**Product**
A straight, rewirable industrial cable plug: 32 A, three phases and earth, 380 to 415 V, 6 h, to IEC 60309-2.

**Who needs it and why**
Electricians fit it to flexible cables that feed machines in factories and on building sites. It is sold without a cable. Users plug it in many times and drop it often.

**Must mate with**
- Standard socket: shroud 57.3 mm outside, 49.7 mm inside, 45 to 46 mm long. Three 6 mm pins and one 8 mm earth pin, 45 mm long, 90° apart on a 25 mm circle. Key 6 mm wide and 5.9 mm high, beside the earth pin.
- Socket lid: its hook drops behind the plug opposite the key, about 97 mm behind the mouth, and bears 36 mm from the axis.
- Four-core cable, sheath 11.5 to 21 mm, cores 2.5 to 10 mm².

**Loads**
- Plugging and unplugging: 150 N
- Lid hook: 100 N
- Pull on the cable: 100 N
- Hand twist: 4 N·m, without breaking an outer part or opening the wiring space

**Safety and environment**
- IP44 when wired and mated, IK08, -25 to +40 °C, glow wire 850 °C
- At least 5.5 mm clearance and 6.3 mm creepage between poles
- The wiring space opens only with a tool

**Wiring on site**
- A screwdriver and a knife are enough
- No small part falls out when the plug is open
- The cable entry keeps its setting under vibration

**Size and mass**
- At most 175 mm long and 85 mm across
- At most 220 g without cable

**Volume and cost**
- 200,000 a year
- Middle of the market: cost matters, but not ahead of safety

Processes and suppliers are open.

---

## What the socket fixes and what it leaves open

The socket fixes the front: shroud, key, pins and the place of the lid's hook. I choose how the body opens, how the pins are held, how the cores are clamped and how one entry serves sheaths from 11.5 to 21 mm.

The forces take three paths. Plugging pushes the pins backward, and unplugging pulls them forward against the body. A pull on the cable must reach the housing without loading the terminals. The hook pushes the housing toward the mouth at 36 mm from the axis.

## Main choices

| Question | Options | Decision |
|---|---|---|
| Opening the body | Two half shells; front and housing joined by screws; front and screwed housing | Screwed housing. Half shells need a seal along two seams some 95 mm long, and the seams cross the cable seal. Separate screws need bosses and can be lost. |
| Holding the pins | Moulded in; trapped | Trapped. Moulding in means loading 800,000 pins a year into open moulds, and leaves no play to find the socket's tubes. |
| Clamping the cores | Separate terminal on each pin; bore in the pin itself | Bore in the pin: one piece of brass and one joint fewer per pole. |
| Holding the cable | Saddle with two screws; ring of fingers closed by a nut | Fingers. They centre every sheath and need no loose screws. |
| Sealing the cable | One hole; stepped cone cut to size | Stepped cone. A 10 mm hole on a 21 mm sheath stretches 110 %; with steps it stretches 40 % at most. |

## Pins that double as terminals

Each pin has a 10 mm barrel, 16 mm long, behind its contact. The barrel's shoulder rests on a post 14 mm behind the shroud's floor, so 45 mm of pin stands forward. A carrier closes over the barrels with 0.2 mm of end play, and one central screw ties it to the front body.

A 6 mm pin carries 32 / 28.3 = 1.1 A/mm². I estimate 1.5 W of loss for the whole plug, mostly in the joints.

The core enters a 5 mm bore, and two M4 screws press it against the far wall. Radial screws, fully open, would reach 12.5 + 13.1 = 25.6 mm from the axis. The housing's bore has a radius of 23.6 mm, so the screws must lie sideways. At 90° to the radius, an open head would stand 4.5 mm from the next barrel. At 85° it stands 5.5 mm away, and the carrier's walls lie between. Lips over the heads keep the screws in, and a 4 mm blade passes between the lips.

## A housing that locks with its catch on top

The housing's catch must end up opposite the key, so the thread must stop at the right angle. I use a 55 x 4 mm buttress thread, 5 mm long, which gives 1.25 turns. A scatter of 0.045 mm along the axis turns the housing by 4°; at 2 mm pitch it would be 8°. The notch gives the latch 2 mm of play, which is also about 4°. It is not shown that two PA6 mouldings keep within 0.045 mm; their tolerances have to be worked out, and the notch or thread changed if they do not.

The latch is a pawl on the front body. It springs out 1.5 mm past the rim's inner edge and bars unscrewing end on. If the housing turns back, the rim's edge runs over a toe on the pawl, so the tip cannot be forced outward. Its tip lies below the outside of a 6.5 x 4.2 mm notch, where a screwdriver reaches and a finger does not.

A 47 x 2 mm O-ring seals the joint. It sits on 48 mm inside a 51 mm bore: a 1.5 mm gap for a 2 mm cord, or 25 % squeeze.

## One entry for 11.5 to 21 mm

The eight fingers open to 21.2 mm. The nut advances 8.5 mm, and its 39° cone pushes them inward by at most 8.5 x tan 39° = 6.9 mm. They tilt as they bend and lose a little of that, so I estimate an opening of about 8 mm. The fingers are 2.3 mm thick and about 32 mm long. An 11.5 mm sheath asks for 4.85 mm of bend, so the strain is 3 x 2.3 x 4.85 / (2 x 32²) = 1.6 %, before the teeth bite.

The seal sits ahead of the grip, where its rim is squeezed between grip and housing. A sprung click in the housing's neck drops into 25 saw teeth in the nut. Each click is 2.5 / 25 = 0.1 mm of travel, so the setting does not depend on the sheath staying tight.

## Pieces, materials and processes at 200,000 a year

| Piece | Material | Process and what it asks |
|---|---|---|
| Front body | PA6 V0 | Injection moulding; two slides form the whole outside, so nothing unscrews |
| Housing | PA6 V0 | Injection moulding; slides form catch, notch, click and outer thread; the core of the inner thread unscrews |
| Gland nut | PA6 V0 | Injection moulding; the thread core unscrews while ridges and teeth hold the nut |
| Cable grip | PA6 V0 | Injection moulding with the fingers open |
| Carrier | PA6-GF30 V0 | Injection moulding, straight pull; pockets open toward the floor |
| Cable seal | EPDM rubber | Compression moulding, parted at the end faces |
| 3 phase pins, 1 earth pin | Brass C360 | Turned from bar, cross-drilled and tapped |
| 8 terminal screws | Bolt steel 23MnB4, zinc plated | Cold headed, slotted, rolled, hardened |
| Carrier screw 3.5 x 25, O-ring 47 x 2 | Bought | Standard sizes |

I chose PA6 for its toughness and the V0 grade for its resistance to fire. V0 is a burner-flame class, so the glow wire at 850 °C is still to be tested, as are knocks at -25 °C. Glass fibre goes only into the carrier, which needs stiffness under a standing screw load.

## Assembly

1. Turn two screws into each pin until their tips reach the bore.
2. Load the pins into the front body from behind, earth at the key.
3. Slide the carrier over the barrels. Three of its sleeves lap over the phase posts; the earth post is too thick for one, so the carrier fits one way only. Drive the central screw.
4. Grease and fit the O-ring.
5. Screw the housing on until the latch clicks and the rim is tight.
6. Insert seal and grip, then run on the nut.

## Check against the brief

I allow 36 MPa in PA6.

| Target | Verdict |
|---|---|
| Socket fit | Met: shroud 57.3 mm outside, 46 mm long, 49.7 mm inside at the floor (draft widens it to 50.7 mm at the mouth, which only adds clearance); pins 6 and 8 mm on 25 mm; key 6 x 5.9 mm |
| Hook position | Met: face 97.5 mm behind the mouth, reaching 38.5 mm from the axis |
| Hook, 100 N | To be tested: a catch 4.2 mm wide would miss by estimate, with a peak of 48 MPa in the window's corner. At 5.6 mm the estimated peak is 48 x 4.2 / 5.6 = 36 MPa, all that I allow, and the general stress about 27 x 4.2 / 5.6 = 20 MPa |
| Sheath 11.5 to 21 mm | Met: grip 21.2 to about 8 mm, nut entry 22 mm |
| Cores 2.5 to 10 mm² | Missed at the upper end, to be tested at the lower: at 2.5 mm², a closed screw leaves 2.0 mm² open beside its tip, so little copper is caught; at 10 mm², a flexible core can be up to 5.1 mm thick, and the bore is 5 mm. The bore must exceed 5.1 mm and the screws must be thicker to suit, since a tip wider than its thread could not be turned in; sizes, barrel wall and clearance have to be worked out again |
| Plugging and unplugging, 150 N | To be tested: unplugging loads the body thread with about 150 / 250 mm² = 0.6 MPa; plugging loads the carrier screw's thread in the boss with 150 / (π x 3.5 x 8) = 1.7 MPa; bending of the carrier is not worked out. The earth pin's shoulder bears on only π/4 x (9² - 8.4²) = 8.2 mm², or 18 MPa if that pin takes the whole pull |
| Cable pull, 100 N | To be tested: estimate 120 N |
| Twist, 4 N·m | To be tested on the housing: about 30 MPa in the pawl. Missed on the nut, which a hand can unscrew |
| Clearance and creepage | Met: over 8 mm through air and over surfaces, round the carrier's walls; the straight line through two walls is 5.5 mm with the barrels centred |
| IP44, IK08, glow wire, temperature | To be tested, along with frequent plugging and repeated drops |
| Opens only with a tool | Missed at the rear: the housing needs a screwdriver at the pawl, but the nut comes off by hand, and grip and seal can then be drawn out of the tail |
| Screwdriver and knife, no loose small parts | Met with the housing off: slotted captive screws; the seal is cut by knife. To be tested with the nut off, when only the squeezed seal holds the grip in the tail |
| Entry keeps its setting | To be tested under vibration |
| Length 175 mm, 85 mm across | Met: 155.8 mm with the nut open, 75.5 mm across |
| Mass 220 g | Missed: 253 g, of which the brass pins take 3 x 22 + 33 = 99 g. Saving 33 g would take hollow pins or thinner walls, so I ask the buyer: would 270 g do, 17 g of it kept for the thicker screws and barrels? |
| Middle-market cost | Not costed: pieces, moulds and assembly have to be priced at 200,000 a year |

These points stay open:

- **Terminal thread.** The barrel's wall gives the M4 screws only 2.5 mm of thread, or 0.6 diameters. A thicker barrel would add brass to a plug that is already heavy, but with the wider bore and thicker screws the thread falls below 0.6 diameters, so the barrel may have to grow all the same. The wall beside the holes is highly stressed at 0.8 N·m and needs a torque test.
- **Lid catch.** It is 5.6 mm wide, and a side knock above about 71 N exceeds the allowance; at 4.2 mm the limit would be 71 x (4.2 / 5.6)² = 40 N. IK08 means 5 J, which at 71 N would take 2 x 5 / 71 = 0.14 m of spring, far more than the catch has, so it must be struck at 5 J, and made wider or ribbed at the sides if it breaks.
- **Fingers.** At full torque their strain may reach 2.5 %, so they will take some set over the years. The nut's cone still holds them on the cable, but they may no longer open fully for a thicker one: they must be opened, and pulled at 100 N, after ageing, and made thinner or longer if they stay too far closed or slip.
- **Body thread.** At 1.25 turns it is short. Its flank stress is low, but wear from repeated opening must be tried before release, and the thread lengthened if it works loose.
- **Nut.** It closes and opens by hand, which makes wiring quick but leaves the rear of the wiring space without a lock that needs a tool. A hand could then reach the live cores, and a pull on the cable could tear them out of the terminals, so the click must bar unscrewing, even at 4 N·m, until a screwdriver presses it in; its strength and the blade's way in have to be worked out. The model that follows has neither this lock nor the wider bores and thicker terminal screws yet, and must not be released without them.

design.py (build123d, millimetres) builds the pieces and their assembly, and ends with product, the parts list, where each made piece names the folder of its shop programs. Its other words: bodies: what moves as one, the first standing still; joints: a tree, each at 0 in the pose drawn; after: joints that move first; holds_by: the pair that keeps a setting, or hand, or load; stops: copies that meet at the end of a range; followers: pushed along until they touch; order: each copy with the way it comes from, and how far; show: about six seconds of the product at work; stands: false if it is held, hung or bolted down; mounted: what a wall, door or bench holds; comes_out: pulls right out; limbs: a latch, tab or flap that bends as part of its piece; yearly: how many are made in a year; spec: the ratings, loads, sizes and flows of such a product; tools: tool points with their payload.

FILE: design.py
"""Industrial cable plug, IEC 60309-2, 32 A, 3P+E, 6 h, IP44.
In each round piece +z points to the mouth, +y to the lid catch and +x to the latch."""
from math import cos, degrees, radians, sin, sqrt, tan

from build123d import *


DRAFT = 0.6
SLOPE = tan(radians(DRAFT))
PLAY = 0.2
WALL = 2.3
EDGE = 0.5

# Mating face, IEC 60309-2
SHROUD_D, SHROUD_BORE, SHROUD_L = 57.3, 49.7, 46
PIN_CIRCLE, PHASE_D, EARTH_D, PIN_L, TIP_R = 25, 6, 8, 45, 1.8
PHASE_ANGLES, EARTH_ANGLE = (0, 90, 180), 270
KEY_W, KEY_H, KEY_L, KEY_END, KEY_WEB = 6, 5.9, 12.5, 1.3, 3

# Front body, from the floor of the shroud
COLLAR_D, COLLAR_T, COLLAR_EDGE = 61.6, 2.3, 0.8
LUG_W, LUG_REACH = 10, 37
FLOOR_T = 2.5
PHASE_POST_D, EARTH_POST_D, POST_END = 10.6, 12.6, 14
BOSS_D, BOSS_END, PILOT_D = 7.6, 18, 2.9

# Body joint, from the back of the collar. The buttress threads are timed: at the latch their loaded flanks
# lie midway along the thread, so that the rim comes tight on the collar with the catch opposite the key
BODY_THREAD, BODY_ROOT, BODY_PITCH, BODY_THREAD_START, BODY_THREAD_END = 55, 52.6, 4, 5, 10
SPIGOT_BORE, SPIGOT_L, SPIGOT_FLAT, SPIGOT_FLAT_L = 45.5, 14.6, 18.9, 6.5
ORING_D, ORING_CORD, ORING_SEAT, ORING_BORE, GROOVE_AT, GROOVE_W = 47, 2, 48, 51, 10.8, 2.6

# Latch: a pawl on the spigot, sunk in a notch of the rim where only a screwdriver reaches it
PAWL_L, PAWL_W, PAWL_T, PAWL_ROOT, PAWL_TIP, SLIT, LATCH_SWING = 12, 3, 2, 23.3, 29.2, 1, 10
PAWL_TOE, NOTCH_W, LOCK_PLAY, LEAD_IN = 2, 6.5, 2, 0.9
PAWL_BACK = [(PAWL_ROOT, -PAWL_L), (PAWL_TIP, 0)]
PAWL_FLOOR = PAWL_ROOT - PAWL_T - SLIT

# Housing, from its rim
RIM_D, FLARE_D, FLARE_L, TUBE_START = 62.2, 60.2, 11, 17
TUBE_D, TUBE_END_D, TUBE_END = 51.4, 50.8, 69
NECK_D, NECK_START = 45, 71.5
CATCH_BACK, CATCH_L, CATCH_REACH, CATCH_W, CATCH_BAR, CATCH_ARC = 49.2, 15, 38.5, 5.6, 2.5, 26
WINDOW_L, WINDOW_H = 10, 11.8
MOUTH_D, TUBE_BORE, TAIL_BORE, HOUSING_L = 55.3, 47.2, 39.6, 96.5
GLAND_THREAD, GLAND_PITCH, GLAND_THREAD_START = 46, 2.5, 81
SEAT_AT, SEAT_BORE, SEAT_WALL = 59.8, 32, 1.6
MOUTH = [(MOUTH_D / 2, -BODY_THREAD_START), (MOUTH_D / 2 + BODY_THREAD_START * SLOPE, -LEAD_IN), (MOUTH_D / 2 + LEAD_IN, 0)]

# Gland nut, from its mouth
NUT_AT, NUT_L, NUT_D, NUT_BACK_D = 78.5, 29, 51.8, 53.4
RIDGES, RIDGE_AT, RIDGE_L, RIDGE_H, RIDGE_TWIST = 12, 26, 17, 1.4, (1, 13, 20)
NUT_TRAVEL, CONE_AT, CONE_D, CONE_ANGLE, ENTRY_D, HOLLOW_L = 8.5, 19, 36.4, 39, 22, 4.5
NUT_DEPTH = HOUSING_L - NUT_AT + NUT_TRAVEL
CONE_SLOPE = tan(radians(CONE_ANGLE))
CONE_END = CONE_AT + (CONE_D - ENTRY_D) / 2 / CONE_SLOPE

# Nut lock: a click in the housing's neck springs into saw teeth in the nut's mouth
TEETH, TEETH_TIP_D, TEETH_ROOT_D, TEETH_L, TEETH_FLANK = 25, 47.8, 49.2, 10.5, 35
CLICK_AT, CLICK_W, CLICK_L, CLICK_END, CLICK_TIP, CLICK_SWING = 73.3, 6.5, 10, 1.5, 24.45, 4.5
FLANK_SLOPE = tan(radians(TEETH_FLANK))

# Cable seal: as moulded for sheaths of 11.5 to 14, cut back one step for up to 17.5, two for up to 21
SEAL_D, SEAL_T, SEAL_RIM, SEAL_RIM_L, SEAL_SQUEEZE = 37, 1.2, 1.9, 3.3, 0.4
SEAL_ROOT, SEAL_HOLES, SEAL_STEP = 26, (16, 13, 10), 2.5
SEAL_INSIDE = [(SEAL_ROOT / 2, 0), *[(hole / 2, -SEAL_STEP * (n + end)) for n, hole in enumerate(SEAL_HOLES) for end in (1, 2)]]

# Cable grip, from its shoulder in the housing
GRIP_AT, GRIP_R, GRIP_T, GRIP_KEYS, GRIP_KEY_W, GRIP_KEY_L = 63.5, 18.1, 2.5, 4, 2, 8
FINGERS, FINGER_GAP, FINGER_T, FINGER_ROOT_R, FINGER_SWING = 8, 5.6, 2.3, 1, 12
GRIP_OPEN, BITE_AT, JAW_L = 21.2, 2.2, 4
KNEE = GRIP_AT - NUT_AT - CONE_AT - EDGE / CONE_SLOPE  # where the cone meets the fingers
FINGER_INSIDE = [(GRIP_OPEN / 2, KNEE - BITE_AT), (CONE_D / 2 - EDGE - FINGER_T, KNEE + 1), (GRIP_R - FINGER_T, -GRIP_T)]

# Terminals, from the shoulder of the barrel, for 2.5 to 10 mm2
BARREL_D, BARREL_L, CHAMFER = 10, 16, 0.5
WIRE_BORE, WIRE_DEPTH = 5, 13.5
SCREW_D, SCREW_PITCH, SCREW_L, SCREWS_AT, SCREW_SKEW = 4, 0.7, 8.4, (5.5, 12.5), 85
HEAD_D, HEAD_H, SLOT_W, SLOT_DEPTH, SCREW_GAP = 6, 2.2, 1, 1, 4.5
SHANK_L = PIN_L + POST_END
DOME_H = (WIRE_BORE - sqrt(WIRE_BORE**2 - SCREW_D**2)) / 2
HEAD_AT = SCREW_L + SCREW_GAP - WIRE_BORE / 2

# Carrier, from the ends of the posts
CARRIER_D, CARRIER_T, CARRIER_WALL, CORE_ENTRY, SLEEVE_LAP, DRIVER_SLOT = 45.6, 2, 1.6, 5.2, 3, 4.6
FIXING_D, FIXING_L, FIXING_HEAD, FIXING_HEAD_H, FIXING_HOLE = 3.5, 25, 6.6, 2.9, 4.2
POCKET_L = BARREL_L + PLAY
CARRIER_L = POCKET_L + CARRIER_T

AT_POLES = [Rot(0, 0, angle) * Pos(PIN_CIRCLE / 2, 0) * Rot(0, 0, SCREW_SKEW) for angle in (*PHASE_ANGLES, EARTH_ANGLE)]
*AT_PHASES, AT_EARTH = AT_POLES
OUTWARD = (Align.MIN, Align.CENTER)


def behind(depth):
    """The plane across the axis at this depth behind a piece's origin."""
    return Plane.XY.offset(-depth)


def polar(radius, angle):
    return radius * cos(radians(angle)), radius * sin(radians(angle))


def corners(sketch, *points):
    return [sketch.vertices().sort_by_distance(point)[0] for point in points]


def roots(part, depth):
    """The edges where posts and walls rise from the floor at this depth."""
    floor = part.faces().filter_by_position(Axis.Z, -depth - 0.01, -depth + 0.01).sort_by(SortBy.AREA)[-1]
    return floor.inner_wires().edges()


def make_front_body():
    outer, inner = SHROUD_D / 2, SHROUD_BORE / 2
    lips = (inner + SHROUD_L * SLOPE, SHROUD_L), (outer, SHROUD_L)
    land, seat, groove_end = ORING_BORE / 2 - PLAY, ORING_SEAT / 2, GROOVE_AT + GROOVE_W
    with BuildPart() as body:
        # Collar with its lug
        with BuildSketch():
            Circle(COLLAR_D / 2)
            with Locations((0, LUG_W - LUG_REACH)):
                SlotOverall(2 * LUG_W, LUG_W, rotation=90)
        extrude(amount=-COLLAR_T)
        fillet(body.edges().group_by(Axis.Z)[-1], COLLAR_EDGE)
        # Shroud
        with BuildSketch(Plane.XZ) as section:
            Polygon((0, 0), (inner, 0), *lips, (outer, 0), (outer + 1, 0), (0, -EDGE), align=None)
            fillet(corners(section, *lips, (inner, 0), (outer, 0)), EDGE)
        revolve(axis=Axis.Z)
        # Threaded spigot with the O-ring's groove; its bore has a flat behind the latch
        with BuildSketch(Plane.XZ.shift_origin((0, 0, -COLLAR_T))) as section:
            Polygon((0, 0), (BODY_ROOT / 2, 0), (BODY_ROOT / 2, -BODY_THREAD_START), (BODY_THREAD / 2, -BODY_THREAD_START),
                    (BODY_THREAD / 2, -BODY_THREAD_END), (land, -BODY_THREAD_END), (land, -GROOVE_AT), (seat, -GROOVE_AT),
                    (seat, -groove_end), (land, -groove_end), (land, -SPIGOT_L), (0, -SPIGOT_L), align=None)
            chamfer(corners(section, (land, -SPIGOT_L)), EDGE)
        revolve(axis=Axis.Z)
        with BuildSketch(behind(COLLAR_T + SPIGOT_L)):
            Circle(SPIGOT_BORE / 2)
        extrude(amount=SPIGOT_L - SPIGOT_FLAT_L, taper=DRAFT, mode=Mode.SUBTRACT)
        with BuildSketch(behind(COLLAR_T + SPIGOT_FLAT_L)):
            Circle(SPIGOT_BORE / 2 - (SPIGOT_L - SPIGOT_FLAT_L) * SLOPE)
            split(bisect_by=Plane.YZ.offset(SPIGOT_FLAT), keep=Keep.BOTTOM)
        extrude(amount=COLLAR_T + SPIGOT_FLAT_L - FLOOR_T, taper=DRAFT, mode=Mode.SUBTRACT)
        # Pawl in a blind recess: it bars unscrewing end on, its toe keeps it under the rim, and the rim rides on over its chamfer
        with BuildSketch(behind(COLLAR_T)):
            Polygon((PAWL_FLOOR, -PAWL_L), (outer, -PAWL_L), (outer, outer), (PAWL_FLOOR - (outer + PAWL_L) * SLOPE, outer), align=None)
        extrude(amount=-BODY_THREAD_START, mode=Mode.SUBTRACT)
        with BuildSketch(behind(COLLAR_T + SLIT)) as pawl:
            toe, root = BODY_THREAD / 2, (PAWL_ROOT - PAWL_T, -PAWL_L)
            Polygon(*PAWL_BACK, (toe, 0), (toe - EDGE, PAWL_TOE), (toe - PAWL_T, PAWL_TOE), (toe - PAWL_T - PLAY, -PAWL_L / 3),
                    root, (PAWL_FLOOR, -PAWL_L), (PAWL_FLOOR, -PAWL_L - 1), align=None)
            fillet(corners(pawl, root), EDGE)
        extrude(amount=-PAWL_W)
        with BuildSketch(Plane.XZ):
            with Locations((PAWL_TIP, -COLLAR_T - SLIT - PAWL_W)):
                RegularPolygon(LEAD_IN, 4)
        extrude(amount=PAWL_L, mode=Mode.SUBTRACT)
        # Key: two ends of full width and a web between them
        for width, start, length in ((KEY_W, 0, KEY_END), (KEY_WEB, 0, KEY_L), (KEY_W, KEY_L - KEY_END, KEY_END)):
            with BuildSketch(Plane.XY.offset(SHROUD_L - start)) as key:
                with Locations((0, -outer - KEY_H)):
                    Rectangle(width, KEY_H + 1, align=(Align.CENTER, Align.MIN))
                fillet(key.vertices().group_by(Axis.Y)[0], 0.45 * width)
            extrude(amount=-length)
        # Posts that guide the pins, and the boss for the carrier
        with BuildSketch(behind(FLOOR_T)):
            with Locations(*AT_PHASES):
                Circle(PHASE_POST_D / 2)
            with Locations(AT_EARTH):
                Circle(EARTH_POST_D / 2)
        extrude(amount=FLOOR_T - POST_END, taper=DRAFT)
        with BuildSketch(behind(FLOOR_T)):
            Circle(BOSS_D / 2)
        extrude(amount=FLOOR_T - BOSS_END, taper=DRAFT)
        fillet(roots(body, FLOOR_T), EDGE)
        with BuildSketch(behind(POST_END)):
            with Locations(*AT_PHASES):
                Circle(PHASE_D / 2 + PLAY)
            with Locations(AT_EARTH):
                Circle(EARTH_D / 2 + PLAY)
        extrude(amount=POST_END, taper=DRAFT, mode=Mode.SUBTRACT)
        with BuildSketch(behind(BOSS_END)):
            Circle(PILOT_D / 2)
        extrude(amount=BOSS_END - FLOOR_T, taper=DRAFT, mode=Mode.SUBTRACT)
    return body.part


def make_housing():
    tube, neck, tail = TUBE_D / 2, NECK_D / 2, TAIL_BORE / 2
    thread_end, ring_end, cup = BODY_THREAD_END + PLAY, SPIGOT_L - EDGE, tail + SEAT_WALL
    crown, waist, shoulder = (FLARE_D / 2, -FLARE_L), (tube, -TUBE_START), (TUBE_END_D / 2, -TUBE_END)
    throat = (TUBE_BORE / 2, -TUBE_START)
    bottom = (cup, 1 - TUBE_END), (TUBE_BORE / 2 - (TUBE_END - TUBE_START) * SLOPE, 1 - TUBE_END)
    # A cup in the tube's end seats the cable seal, and its shoulder takes the grip's thrust
    seat = [(tail, -GRIP_AT), (SEAL_D / 2, -GRIP_AT), (SEAL_D / 2, -SEAT_AT), (SEAT_BORE / 2, -SEAT_AT), (SEAT_BORE / 2, SEAT_WALL - SEAT_AT),
            (tail, SEAT_WALL - SEAT_AT), (cup - PLAY / 2, SEAT_WALL - GRIP_AT)]
    with BuildPart() as housing:
        with BuildSketch(Plane.XZ) as section:
            Polygon((RIM_D / 2, 0), crown, waist, shoulder, (neck, -NECK_START),
                    (neck, EDGE - GLAND_THREAD_START), (GLAND_THREAD / 2, -GLAND_THREAD_START),
                    (GLAND_THREAD / 2, -HOUSING_L), (tail + (HOUSING_L - GRIP_AT) * SLOPE, -HOUSING_L),
                    *seat, *bottom, throat, (ORING_BORE / 2, -ring_end), (ORING_BORE / 2, -thread_end),
                    (BODY_THREAD / 2, -thread_end), (BODY_THREAD / 2, -BODY_THREAD_START), *MOUTH, align=None)
            fillet(corners(section, crown), 10)
            fillet(corners(section, waist, throat), 4)
            fillet(corners(section, shoulder, (neck, -NECK_START)), 1.5)
            fillet(corners(section, *bottom), EDGE)
            chamfer(corners(section, (ORING_BORE / 2, -thread_end)), LEAD_IN)
            chamfer(corners(section, (GLAND_THREAD / 2, -HOUSING_L)), EDGE)
        revolve(axis=Axis.Z)
        # Pierced catch for the hook of the socket's lid
        with BuildPart() as catch:
            with BuildSketch(Plane.YZ) as frame:
                foot, top = tube - WALL + EDGE, (CATCH_REACH, -CATCH_BACK)
                with BuildLine():
                    back = Polyline((foot, CATCH_L - CATCH_BACK), (foot, -CATCH_BACK), top, (CATCH_REACH, CATCH_BAR - CATCH_BACK))
                    RadiusArc(back @ 0, back @ 1, CATCH_ARC)
                make_face()
                fillet(corners(frame, top), 1)
                with BuildLine():
                    post = CATCH_BAR - CATCH_BACK
                    back = Polyline((foot, post + WINDOW_L), (foot, post), (foot + WINDOW_H, post))
                    RadiusArc(back @ 0, back @ 1, CATCH_ARC)
                make_face(mode=Mode.SUBTRACT)
                fillet(corners(frame, (foot + WINDOW_H, post)), 0.6)
            extrude(amount=CATCH_W / 2, both=True)
            fillet(catch.faces().filter_by(Axis.X).edges(), EDGE)
        # Keys for the grip
        with BuildSketch(behind(GRIP_AT)):
            with PolarLocations(SEAL_D / 2, GRIP_KEYS, 180 / GRIP_KEYS):
                Rectangle(GRIP_KEY_W, GRIP_KEY_W, align=OUTWARD)
        extrude(amount=-GRIP_KEY_L, taper=DRAFT)
        # Notch for the pawl and a screwdriver
        with BuildSketch(Plane.YZ.offset(RIM_D / 2)):
            with Locations((LOCK_PLAY - NOTCH_W / 2, 0)):
                RectangleRounded(NOTCH_W, 2 * (SLIT + PAWL_W + PLAY), EDGE)
        extrude(amount=(BODY_ROOT - RIM_D) / 2, taper=DRAFT, mode=Mode.SUBTRACT)
        # Click for the nut: a tongue of the neck's wall with one tooth
        with BuildSketch(Plane.YZ) as slit:
            with Locations((-CLICK_L, -CLICK_AT - CLICK_W / 2)):
                Rectangle(CLICK_L + CLICK_END + SLIT, CLICK_W + 2 * SLIT, align=OUTWARD)
                Rectangle(CLICK_L + CLICK_END, CLICK_W, align=OUTWARD, mode=Mode.SUBTRACT)
            fillet(slit.vertices().group_by(Axis.X)[0], 0.4 * SLIT)
        extrude(amount=tube, mode=Mode.SUBTRACT)
        with BuildSketch(behind(CLICK_AT)):
            Polygon((neck - 1, -CLICK_L / 2), (CLICK_TIP, 0), (CLICK_TIP - CLICK_END * FLANK_SLOPE, CLICK_END), (neck - 1, CLICK_END), align=None)
        extrude(amount=-CLICK_W)
    return housing.part


def make_gland_nut():
    front, back, cone, entry = NUT_D / 2, NUT_BACK_D / 2, CONE_D / 2, ENTRY_D / 2
    hollow = (cone - PLAY, HOLLOW_L - NUT_L), (entry + WALL + HOLLOW_L * CONE_SLOPE, HOLLOW_L - NUT_L)
    steep = degrees((TEETH_ROOT_D - TEETH_TIP_D) / TEETH_TIP_D / FLANK_SLOPE)
    with BuildPart() as ridge:
        # A saw tooth that twists and sinks toward the mouth
        for share, crest in zip((0, 0.5, 1), RIDGE_TWIST):
            base = front + (back - front) * (1 - share * RIDGE_L / RIDGE_AT)
            heel = 360 / RIDGES - 1
            height = RIDGE_H * (1 - share) - 0.1 * share
            with BuildSketch(behind(RIDGE_AT - share * RIDGE_L)):
                with BuildLine():
                    flank = Polyline(polar(base + height, crest), polar(base - 1, crest - 1), polar(base - 1, heel), polar(base - 0.1, heel))
                    RadiusArc(flank @ 1, flank @ 0, base)
                make_face()
        loft()
    with BuildPart() as nut:
        # The closing cone enters the housing's tail, and the back is hollowed round it
        with BuildSketch(Plane.XZ) as section:
            Polygon((TEETH_ROOT_D / 2 + PLAY, 0), (front, 0), (back, -RIDGE_AT), (back - EDGE, -NUT_L), (cone, -NUT_L),
                    *hollow, (entry + WALL, -NUT_L), (entry, -NUT_L), (entry, -CONE_END), (cone, -CONE_AT),
                    (TAIL_BORE / 2 - PLAY / 2, -CONE_AT), (TAIL_BORE / 2, -NUT_DEPTH),
                    (GLAND_THREAD / 2, -NUT_DEPTH), (GLAND_THREAD / 2, -2 * LEAD_IN), align=None)
            fillet(corners(section, (back - EDGE, -NUT_L)), 2)
            fillet(corners(section, (front, 0), (entry, -NUT_L), *hollow), EDGE)
        revolve(axis=Axis.Z)
        with PolarLocations(0, RIDGES):
            add(ridge.part)
        # Saw teeth for the click, steep against unscrewing
        with BuildSketch():
            Polygon(*[polar(diameter / 2, n * 360 / TEETH + angle) for n in range(TEETH)
                      for diameter, angle in ((TEETH_ROOT_D, 0), (TEETH_TIP_D, steep))], align=None)
        extrude(amount=-TEETH_L, taper=DRAFT, mode=Mode.SUBTRACT)
    return nut.part


def make_cable_grip():
    tooth, knee, flange = GRIP_OPEN / 2, CONE_D / 2 - EDGE, TAIL_BORE / 2 - PLAY
    nose, nose_l, end = SEAL_D / 2 - SEAL_RIM + SEAL_SQUEEZE, GRIP_AT - SEAT_AT - SEAL_T - PLAY, KNEE - JAW_L
    with BuildPart() as grip:
        # Nose in the seal's rim, flange, and a tube that turns in to a tooth under the nut's cone
        with BuildSketch(Plane.XZ) as section:
            Polygon(*FINGER_INSIDE, (GRIP_R - FINGER_T + (GRIP_T + nose_l) * SLOPE, nose_l), (nose - EDGE, nose_l), (nose, nose_l - LEAD_IN),
                    (nose, 0), (flange, 0), (flange, -GRIP_T), (GRIP_R, -GRIP_T), (knee, KNEE),
                    (knee - JAW_L * CONE_SLOPE, end), (tooth + 2, end), (tooth, KNEE - BITE_AT - EDGE), align=None)
            fillet(corners(section, (knee, KNEE)), 3)
        revolve(axis=Axis.Z)
        with BuildSketch():
            with PolarLocations(SEAL_D / 2 - PLAY, GRIP_KEYS, 180 / GRIP_KEYS):
                Rectangle(GRIP_KEY_W, GRIP_KEY_W + 2 * PLAY, align=OUTWARD)
        extrude(amount=-GRIP_T, mode=Mode.SUBTRACT)
        # Gaps between the fingers, rounded at the roots
        with BuildPart(mode=Mode.PRIVATE) as gap:
            wide, narrow = FINGER_GAP / 2, FINGER_GAP / 2 + (end + GRIP_T) * SLOPE
            with BuildSketch(Plane.YZ) as slot:
                Polygon((-wide, end), (wide, end), (narrow, -GRIP_T), (-narrow, -GRIP_T), align=None)
                fillet(slot.vertices().group_by(Axis.Y)[-1], FINGER_ROOT_R)
            extrude(amount=flange)
        with PolarLocations(0, FINGERS, 180 / FINGERS):
            add(gap.part, mode=Mode.SUBTRACT)
    return grip.part


def make_cable_seal():
    outer = SEAL_D / 2
    *steps, (lip, end) = SEAL_INSIDE
    with BuildPart() as seal:
        with BuildSketch(Plane.XZ):
            Polygon((outer, 0), *SEAL_INSIDE, (lip + SEAL_T, end), *[(r + SEAL_T, z - SEAL_T) for r, z in reversed(steps)],
                    (outer - SEAL_RIM, -SEAL_T), (outer - SEAL_RIM, -SEAL_RIM_L), (outer, -SEAL_RIM_L), align=None)
        revolve(axis=Axis.Z)
    return seal.part


def make_carrier():
    pocket, channel, reach = (BARREL_D + PLAY) / 2, HEAD_D + PLAY, (WIRE_BORE + PLAY) / 2 + SCREW_L + HEAD_H
    flare = (POCKET_L + SLEEVE_LAP) * SLOPE
    with BuildSketch() as sleeve:
        Circle(pocket + CARRIER_WALL)
        RectangleRounded(reach + CARRIER_WALL, channel + 2 * CARRIER_WALL, 3, align=OUTWARD)
        fillet(corners(sleeve, (pocket, pocket), (pocket, -pocket)), 1)
    with BuildPart() as carrier:
        with BuildSketch(behind(POCKET_L)):
            Circle(CARRIER_D / 2)
        extrude(amount=-CARRIER_T)
        # The phase sleeves lap over their posts; the earth post is too thick for that, so the carrier fits one way only
        with BuildSketch(behind(POCKET_L)):
            with Locations(*AT_PHASES):
                add(sleeve.sketch)
        extrude(amount=POCKET_L + SLEEVE_LAP, taper=DRAFT)
        with BuildSketch(behind(POCKET_L)):
            with Locations(AT_EARTH):
                add(sleeve.sketch)
        extrude(amount=POCKET_L, taper=DRAFT)
        # Pillar for the fixing screw
        with BuildSketch(behind(POCKET_L)):
            Circle(BOSS_D / 2)
        extrude(amount=POCKET_L + POST_END - BOSS_END, taper=DRAFT)
        fillet(roots(carrier, POCKET_L), EDGE)
        # Pockets, channels in which the screw heads keep the barrels from turning, and lips that keep the screws in
        with BuildSketch(Plane.XY.offset(SLEEVE_LAP)):
            with Locations(*AT_POLES):
                Circle(pocket + flare)
                RectangleRounded(reach + flare, channel + 2 * flare, 1, align=OUTWARD)
                Rectangle(reach + 2 * CARRIER_WALL, DRIVER_SLOT, align=OUTWARD)
        extrude(amount=-POCKET_L - SLEEVE_LAP, taper=DRAFT, mode=Mode.SUBTRACT)
        # Funnels for the cores
        with BuildSketch(behind(POCKET_L)):
            with Locations(*AT_POLES):
                Circle(CORE_ENTRY / 2)
        extrude(amount=-CARRIER_T, taper=-25, mode=Mode.SUBTRACT)
        # Barrier round the head of the fixing screw, and a collar that tells the earth entry
        with BuildSketch(behind(CARRIER_L)):
            with Locations((0, 0), AT_EARTH):
                Circle(BOSS_D / 2 + CARRIER_WALL)
                Circle(BOSS_D / 2, mode=Mode.SUBTRACT)
        extrude(amount=-FIXING_HEAD_H)
        with BuildSketch():
            Circle(FIXING_HOLE / 2)
        extrude(amount=-CARRIER_L, taper=DRAFT, mode=Mode.SUBTRACT)
    return carrier.part


def contact_pin(diameter):
    barrel, tip = BARREL_D / 2, (diameter / 2, SHANK_L)
    with BuildPart() as pin:
        with BuildSketch(Plane.XZ) as section:
            Polygon((0, -BARREL_L), (barrel, -BARREL_L), (barrel, 0), (diameter / 2, 0), tip, (0, SHANK_L), align=None)
            fillet(corners(section, tip), TIP_R)
            chamfer(corners(section, (barrel, 0), (barrel, -BARREL_L)), CHAMFER)
        revolve(axis=Axis.Z)
        with Locations(-behind(BARREL_L)):
            CounterSinkHole(WIRE_BORE / 2, WIRE_BORE / 2 + CHAMFER, WIRE_DEPTH, 90)
        with Locations(Plane.YZ.offset(barrel)), Locations(*[(0, -depth) for depth in SCREWS_AT]):
            Hole(SCREW_D / 2, barrel)
    return pin.part


def make_phase_pin():
    return contact_pin(PHASE_D)


def make_earth_pin():
    return contact_pin(EARTH_D)


def make_terminal_screw():
    with BuildPart() as screw:
        # The tip is domed to the wire bore, and can reach its floor
        with BuildSketch(Plane.XZ) as section:
            shank, crown = SCREW_D / 2, (HEAD_D / 2, HEAD_H)
            with BuildLine():
                side = Polyline((shank, DOME_H - SCREW_L), (shank, 0), (HEAD_D / 2, 0), crown, (0, HEAD_H), (0, -SCREW_L))
                RadiusArc(side @ 0, side @ 1, WIRE_BORE / 2)
            make_face()
            chamfer(corners(section, crown), EDGE)
        revolve(axis=Axis.Z)
        with Locations((0, 0, HEAD_H)):
            Box(HEAD_D, SLOT_W, 2 * SLOT_DEPTH, mode=Mode.SUBTRACT)
    return screw.part


def make_carrier_screw():
    with BuildPart() as screw:
        with BuildSketch(Plane.XZ) as section:
            shank, crown = FIXING_D / 2, (FIXING_HEAD / 2, FIXING_HEAD_H)
            Polygon((0, -FIXING_L), (shank / 5, -FIXING_L), (shank, 0.8 * FIXING_D - FIXING_L), (shank, 0),
                    (FIXING_HEAD / 2, 0), crown, (0, FIXING_HEAD_H), align=None)
            fillet(corners(section, crown), 1.2)
        revolve(axis=Axis.Z)
    return screw.part


def make_o_ring():
    with BuildPart() as ring:
        Torus((ORING_D + ORING_CORD) / 2, ORING_CORD / 2)
    return ring.part


# Places: the plug lies along x with its lug on the floor
AT_FRONT = Pos(0, 0, LUG_REACH) * Plane.YZ.location
AT_HOUSING = AT_FRONT * Pos(0, 0, -COLLAR_T)
AT_GRIP = AT_HOUSING * Pos(0, 0, -GRIP_AT)
AT_CARRIER = AT_FRONT * Pos(0, 0, -POST_END)
AT_PINS = [AT_CARRIER * pole for pole in AT_POLES]
AT_SCREWS = [pin * Pos(HEAD_AT, 0, -depth) * Rot(0, 90, 0) for pin in AT_PINS for depth in SCREWS_AT]

if __name__ == "__main__":
    phase_pin, terminal_screw = make_phase_pin(), make_terminal_screw()
    assembly = Compound(children=[
        AT_FRONT * make_front_body(),  # Front body-1
        *[place * phase_pin for place in AT_PINS[:3]],  # Phase pin
        AT_PINS[3] * make_earth_pin(),  # Earth pin-1
        *[place * terminal_screw for place in AT_SCREWS],  # Terminal screw
        AT_CARRIER * make_carrier(),  # Carrier-1
        AT_CARRIER * Pos(0, 0, -CARRIER_L) * Rot(180, 0, 0) * make_carrier_screw(),  # Carrier screw-1
        AT_HOUSING * Pos(0, 0, -GROOVE_AT - GROOVE_W / 2) * make_o_ring(),  # O-ring-1
        AT_HOUSING * make_housing(),  # Housing-1
        AT_HOUSING * Pos(0, 0, -SEAT_AT) * make_cable_seal(),  # Cable seal-1
        AT_GRIP * make_cable_grip(),  # Cable grip-1
        AT_HOUSING * Pos(0, 0, -NUT_AT) * make_gland_nut(),  # Gland nut-1
    ])


def thread(male, diameter, pitch, start, end):
    return {"male": male, "d": diameter, "pitch": pitch, "from": [0, 0, -start], "to": [0, 0, -end]}


def spot(place, *point):
    return list((place * Pos(*point)).position)


def finger(number):
    """One finger of the grip, which bends inward about its root."""
    angle, root = number * 360 / FINGERS, -GRIP_T - FINGER_ROOT_R
    xs, ys = zip(*[polar(radius, angle + side * 120 / FINGERS) for radius in (GRIP_OPEN / 2 - 1, GRIP_R + 1) for side in (-1, 1)])
    place = AT_GRIP * Rot(0, 0, angle)
    return {"name": f"finger {number + 1}", "of": "Cable grip-1",
            "box": [[min(xs), min(ys), GRIP_AT - NUT_AT - NUT_L], [max(xs), max(ys), root]],
            "at": spot(place, GRIP_R - FINGER_T / 2, 0, root), "axis": list(place.y_axis.direction), "range": [0, FINGER_SWING]}


PINS = ["Phase pin-1", "Phase pin-2", "Phase pin-3", "Earth pin-1"]
SCREWS = {f"terminal {n}": f"Terminal screw-{n}" for n in range(1, len(AT_SCREWS) + 1)}
CENTRE, FORWARD, REAR = [0, 0, LUG_REACH], [1, 0, 0], [-1, 0, 0]
NUT_TIGHT, NUT_OFF = 360 * NUT_TRAVEL / GLAND_PITCH, -360 * (HOUSING_L - GLAND_THREAD_START - NUT_TRAVEL) / GLAND_PITCH
HOUSING_OFF = -360 * (POST_END + CARRIER_L) / BODY_PITCH
SCREW_OPEN, SCREW_TIGHT = 360 * (SCREW_GAP - WIRE_BORE) / SCREW_PITCH, 360 * SCREW_GAP / SCREW_PITCH
TAPPED = [{"male": False, "d": SCREW_D, "pitch": SCREW_PITCH, "from": [BARREL_D / 2, 0, -depth], "to": [0, 0, -depth]} for depth in SCREWS_AT]
RED = "#b5303c plastic"

product = {
    "name": "Industrial plug CEE 32 A 3P+E 400 V IP44",
    "yearly": 200000,
    "pieces": {
        "Front body": {"folder": "front_body", "material": "PA6 V0", "finish": "#d7d9dc plastic",
                       "threads": [thread(True, BODY_THREAD, BODY_PITCH, COLLAR_T + BODY_THREAD_START, COLLAR_T + BODY_THREAD_END)]},
        "Housing": {"folder": "housing", "material": "PA6 V0", "finish": RED,
                    "threads": [thread(False, BODY_THREAD, BODY_PITCH, BODY_THREAD_START, BODY_THREAD_END + PLAY),
                                thread(True, GLAND_THREAD, GLAND_PITCH, GLAND_THREAD_START, HOUSING_L)]},
        "Gland nut": {"folder": "gland_nut", "material": "PA6 V0", "finish": RED,
                      "threads": [thread(False, GLAND_THREAD, GLAND_PITCH, GLAND_THREAD_START - NUT_AT + NUT_TRAVEL, NUT_DEPTH)]},
        "Cable grip": {"folder": "cable_grip", "material": "PA6 V0", "finish": "light grey plastic"},
        "Cable seal": {"folder": "cable_seal", "material": "rubber EPDM", "finish": "black rubber"},
        "Carrier": {"folder": "carrier", "material": "PA6-GF30 V0", "finish": "light grey plastic"},
        "Phase pin": {"folder": "phase_pin", "material": "brass C360", "finish": "brass", "threads": TAPPED},
        "Earth pin": {"folder": "earth_pin", "material": "brass C360", "finish": "brass", "threads": TAPPED},
        "Terminal screw": {"folder": "terminal_screw", "material": "bolt steel 23MnB4", "finish": "zinc steel",
                           "threads": [thread(True, SCREW_D, SCREW_PITCH, SCREW_PITCH, SCREW_L - DOME_H)]},
        "Carrier screw": {"bought": f"TAPPING {FIXING_D}x{FIXING_L}"},
        "O-ring": {"bought": f"ORING {ORING_D}x{ORING_CORD}"},
    },
    "bodies": {"front": ["Front body-1"], "housing": ["Housing-1", "Cable seal-1", "Cable grip-1"], "nut": ["Gland nut-1"],
               **{name: [copy] for name, copy in SCREWS.items()}},
    "joints": [
        {"name": "housing", "type": "screw", "on": "front", "moves": "housing", "at": CENTRE, "axis": FORWARD, "pitch": BODY_PITCH,
         "range": [HOUSING_OFF, 0], "after": {"latch": LATCH_SWING}, "comes_out": True, "holds_by": ["Housing-1", "Front body-1"]},
        {"name": "gland", "type": "screw", "on": "housing", "moves": "nut", "at": CENTRE, "axis": FORWARD, "pitch": GLAND_PITCH,
         "range": [NUT_OFF, NUT_TIGHT], "comes_out": True, "holds_by": ["Housing-1", "Gland nut-1"]},
        # The terminal screws stay set by thread friction once they bear on the cores, which the user supplies
        *[{"name": name, "type": "screw", "on": "front", "moves": name, "at": list(place.position), "axis": list(-place.z_axis.direction),
           "pitch": SCREW_PITCH, "range": [SCREW_OPEN, SCREW_TIGHT], "after": {"latch": LATCH_SWING, "housing": HOUSING_OFF}}
          for name, place in zip(SCREWS, AT_SCREWS)],
    ],
    "limbs": [
        {"name": "latch", "of": "Front body-1",
         "box": [[PAWL_FLOOR + EDGE, PLAY - PAWL_L, EDGE - COLLAR_T - BODY_THREAD_START], [RIM_D, PAWL_TOE + EDGE, -COLLAR_T - EDGE]],
         "at": spot(AT_HOUSING, PAWL_ROOT - PAWL_T / 2, PLAY - PAWL_L, -SLIT - PAWL_W / 2), "axis": FORWARD, "range": [0, LATCH_SWING]},
        {"name": "click", "of": "Housing-1",
         "box": [[0, PLAY - CLICK_L, -CLICK_AT - CLICK_W - EDGE], [RIM_D, CLICK_END + EDGE, EDGE - CLICK_AT]],
         "at": spot(AT_HOUSING, sqrt(((NECK_D + TAIL_BORE) / 4)**2 - CLICK_L**2), PLAY - CLICK_L, -CLICK_AT - CLICK_W / 2),
         "axis": FORWARD, "range": [0, CLICK_SWING]},
        *[finger(n) for n in range(FINGERS)],
    ],
    "followers": [{"joint": limb, "between": [limb, "Gland nut-1"], "toward": -1} for limb in ("click", *[f"finger {n + 1}" for n in range(FINGERS)])],
    "stops": [{"joint": "housing", "at": 0, "between": ["Housing-1", "Front body-1"]},
              {"joint": "gland", "at": NUT_TIGHT, "between": ["Gland nut-1", "Housing-1"]}],
    "order": [  # screws, housing and nut are turned in along these ways, and the pawl clicks in by itself
        {"put": ["Front body-1"]},
        *[{"group": f"pole {n + 1}", "steps": [{"put": [pin]}, {"put": list(SCREWS.values())[2 * n:2 * n + 2],
                                                               "from": list(AT_PINS[n].x_axis.direction), "travel": 10}]} for n, pin in enumerate(PINS)],
        *[{"put": [f"@pole {n + 1}"], "from": REAR, "travel": 70} for n in range(len(PINS))],
        *[{"put": [copy], "from": REAR, "travel": 45} for copy in
          ("Carrier-1", "Carrier screw-1", "O-ring-1", "Housing-1", "Cable seal-1", "Cable grip-1", "Gland nut-1")],
    ],
    "show": [
        {"move": {"latch": LATCH_SWING}, "seconds": 0.4}, {"move": {"housing": HOUSING_OFF}, "seconds": 1.3},
        {"move": {name: SCREW_TIGHT for name in SCREWS}, "seconds": 0.7},
        {"move": {"housing": 0}, "seconds": 1.3}, {"move": {"latch": 0}, "seconds": 0.3},
        {"move": {"gland": NUT_TIGHT}, "seconds": 2},
    ],
    "stands": False,
    "mounted": ["Front body-1"],  # a socket holds it in use; otherwise it hangs on its cable
    "spec": {"mates": [["Front body-1", "CEE 32 4 plug"]],
             "swap": {"pull": REAR, "grip": "Housing-1", "live": True, "tools": False},
             "volts": 415, "amps": 32, "hz": 50, "ka": 10, "watts_lost": 1.5, "ip": "IP44", "grams": 253, "size": [152, None, 76],  # ka behind a fuse; IP wired and mated
             "loads": [{"on": "Housing-1", "newtons": 150, "way": REAR}, {"on": "Gland nut-1", "newtons": 100, "way": REAR},
                       {"on": "Cable grip-1", "newtons": 100, "way": REAR}, {"on": "Carrier-1", "newtons": 150, "way": REAR},
                       {"on": "Housing-1", "newtons": 100, "way": FORWARD, "at": spot(AT_HOUSING, 0, CATCH_REACH - CATCH_BAR, -CATCH_BACK)},
                       {"joint": "housing", "newton_metres": 4}, {"joint": "gland", "newton_metres": 4}, {"joint": "terminal 1", "newton_metres": 0.8}]},
}
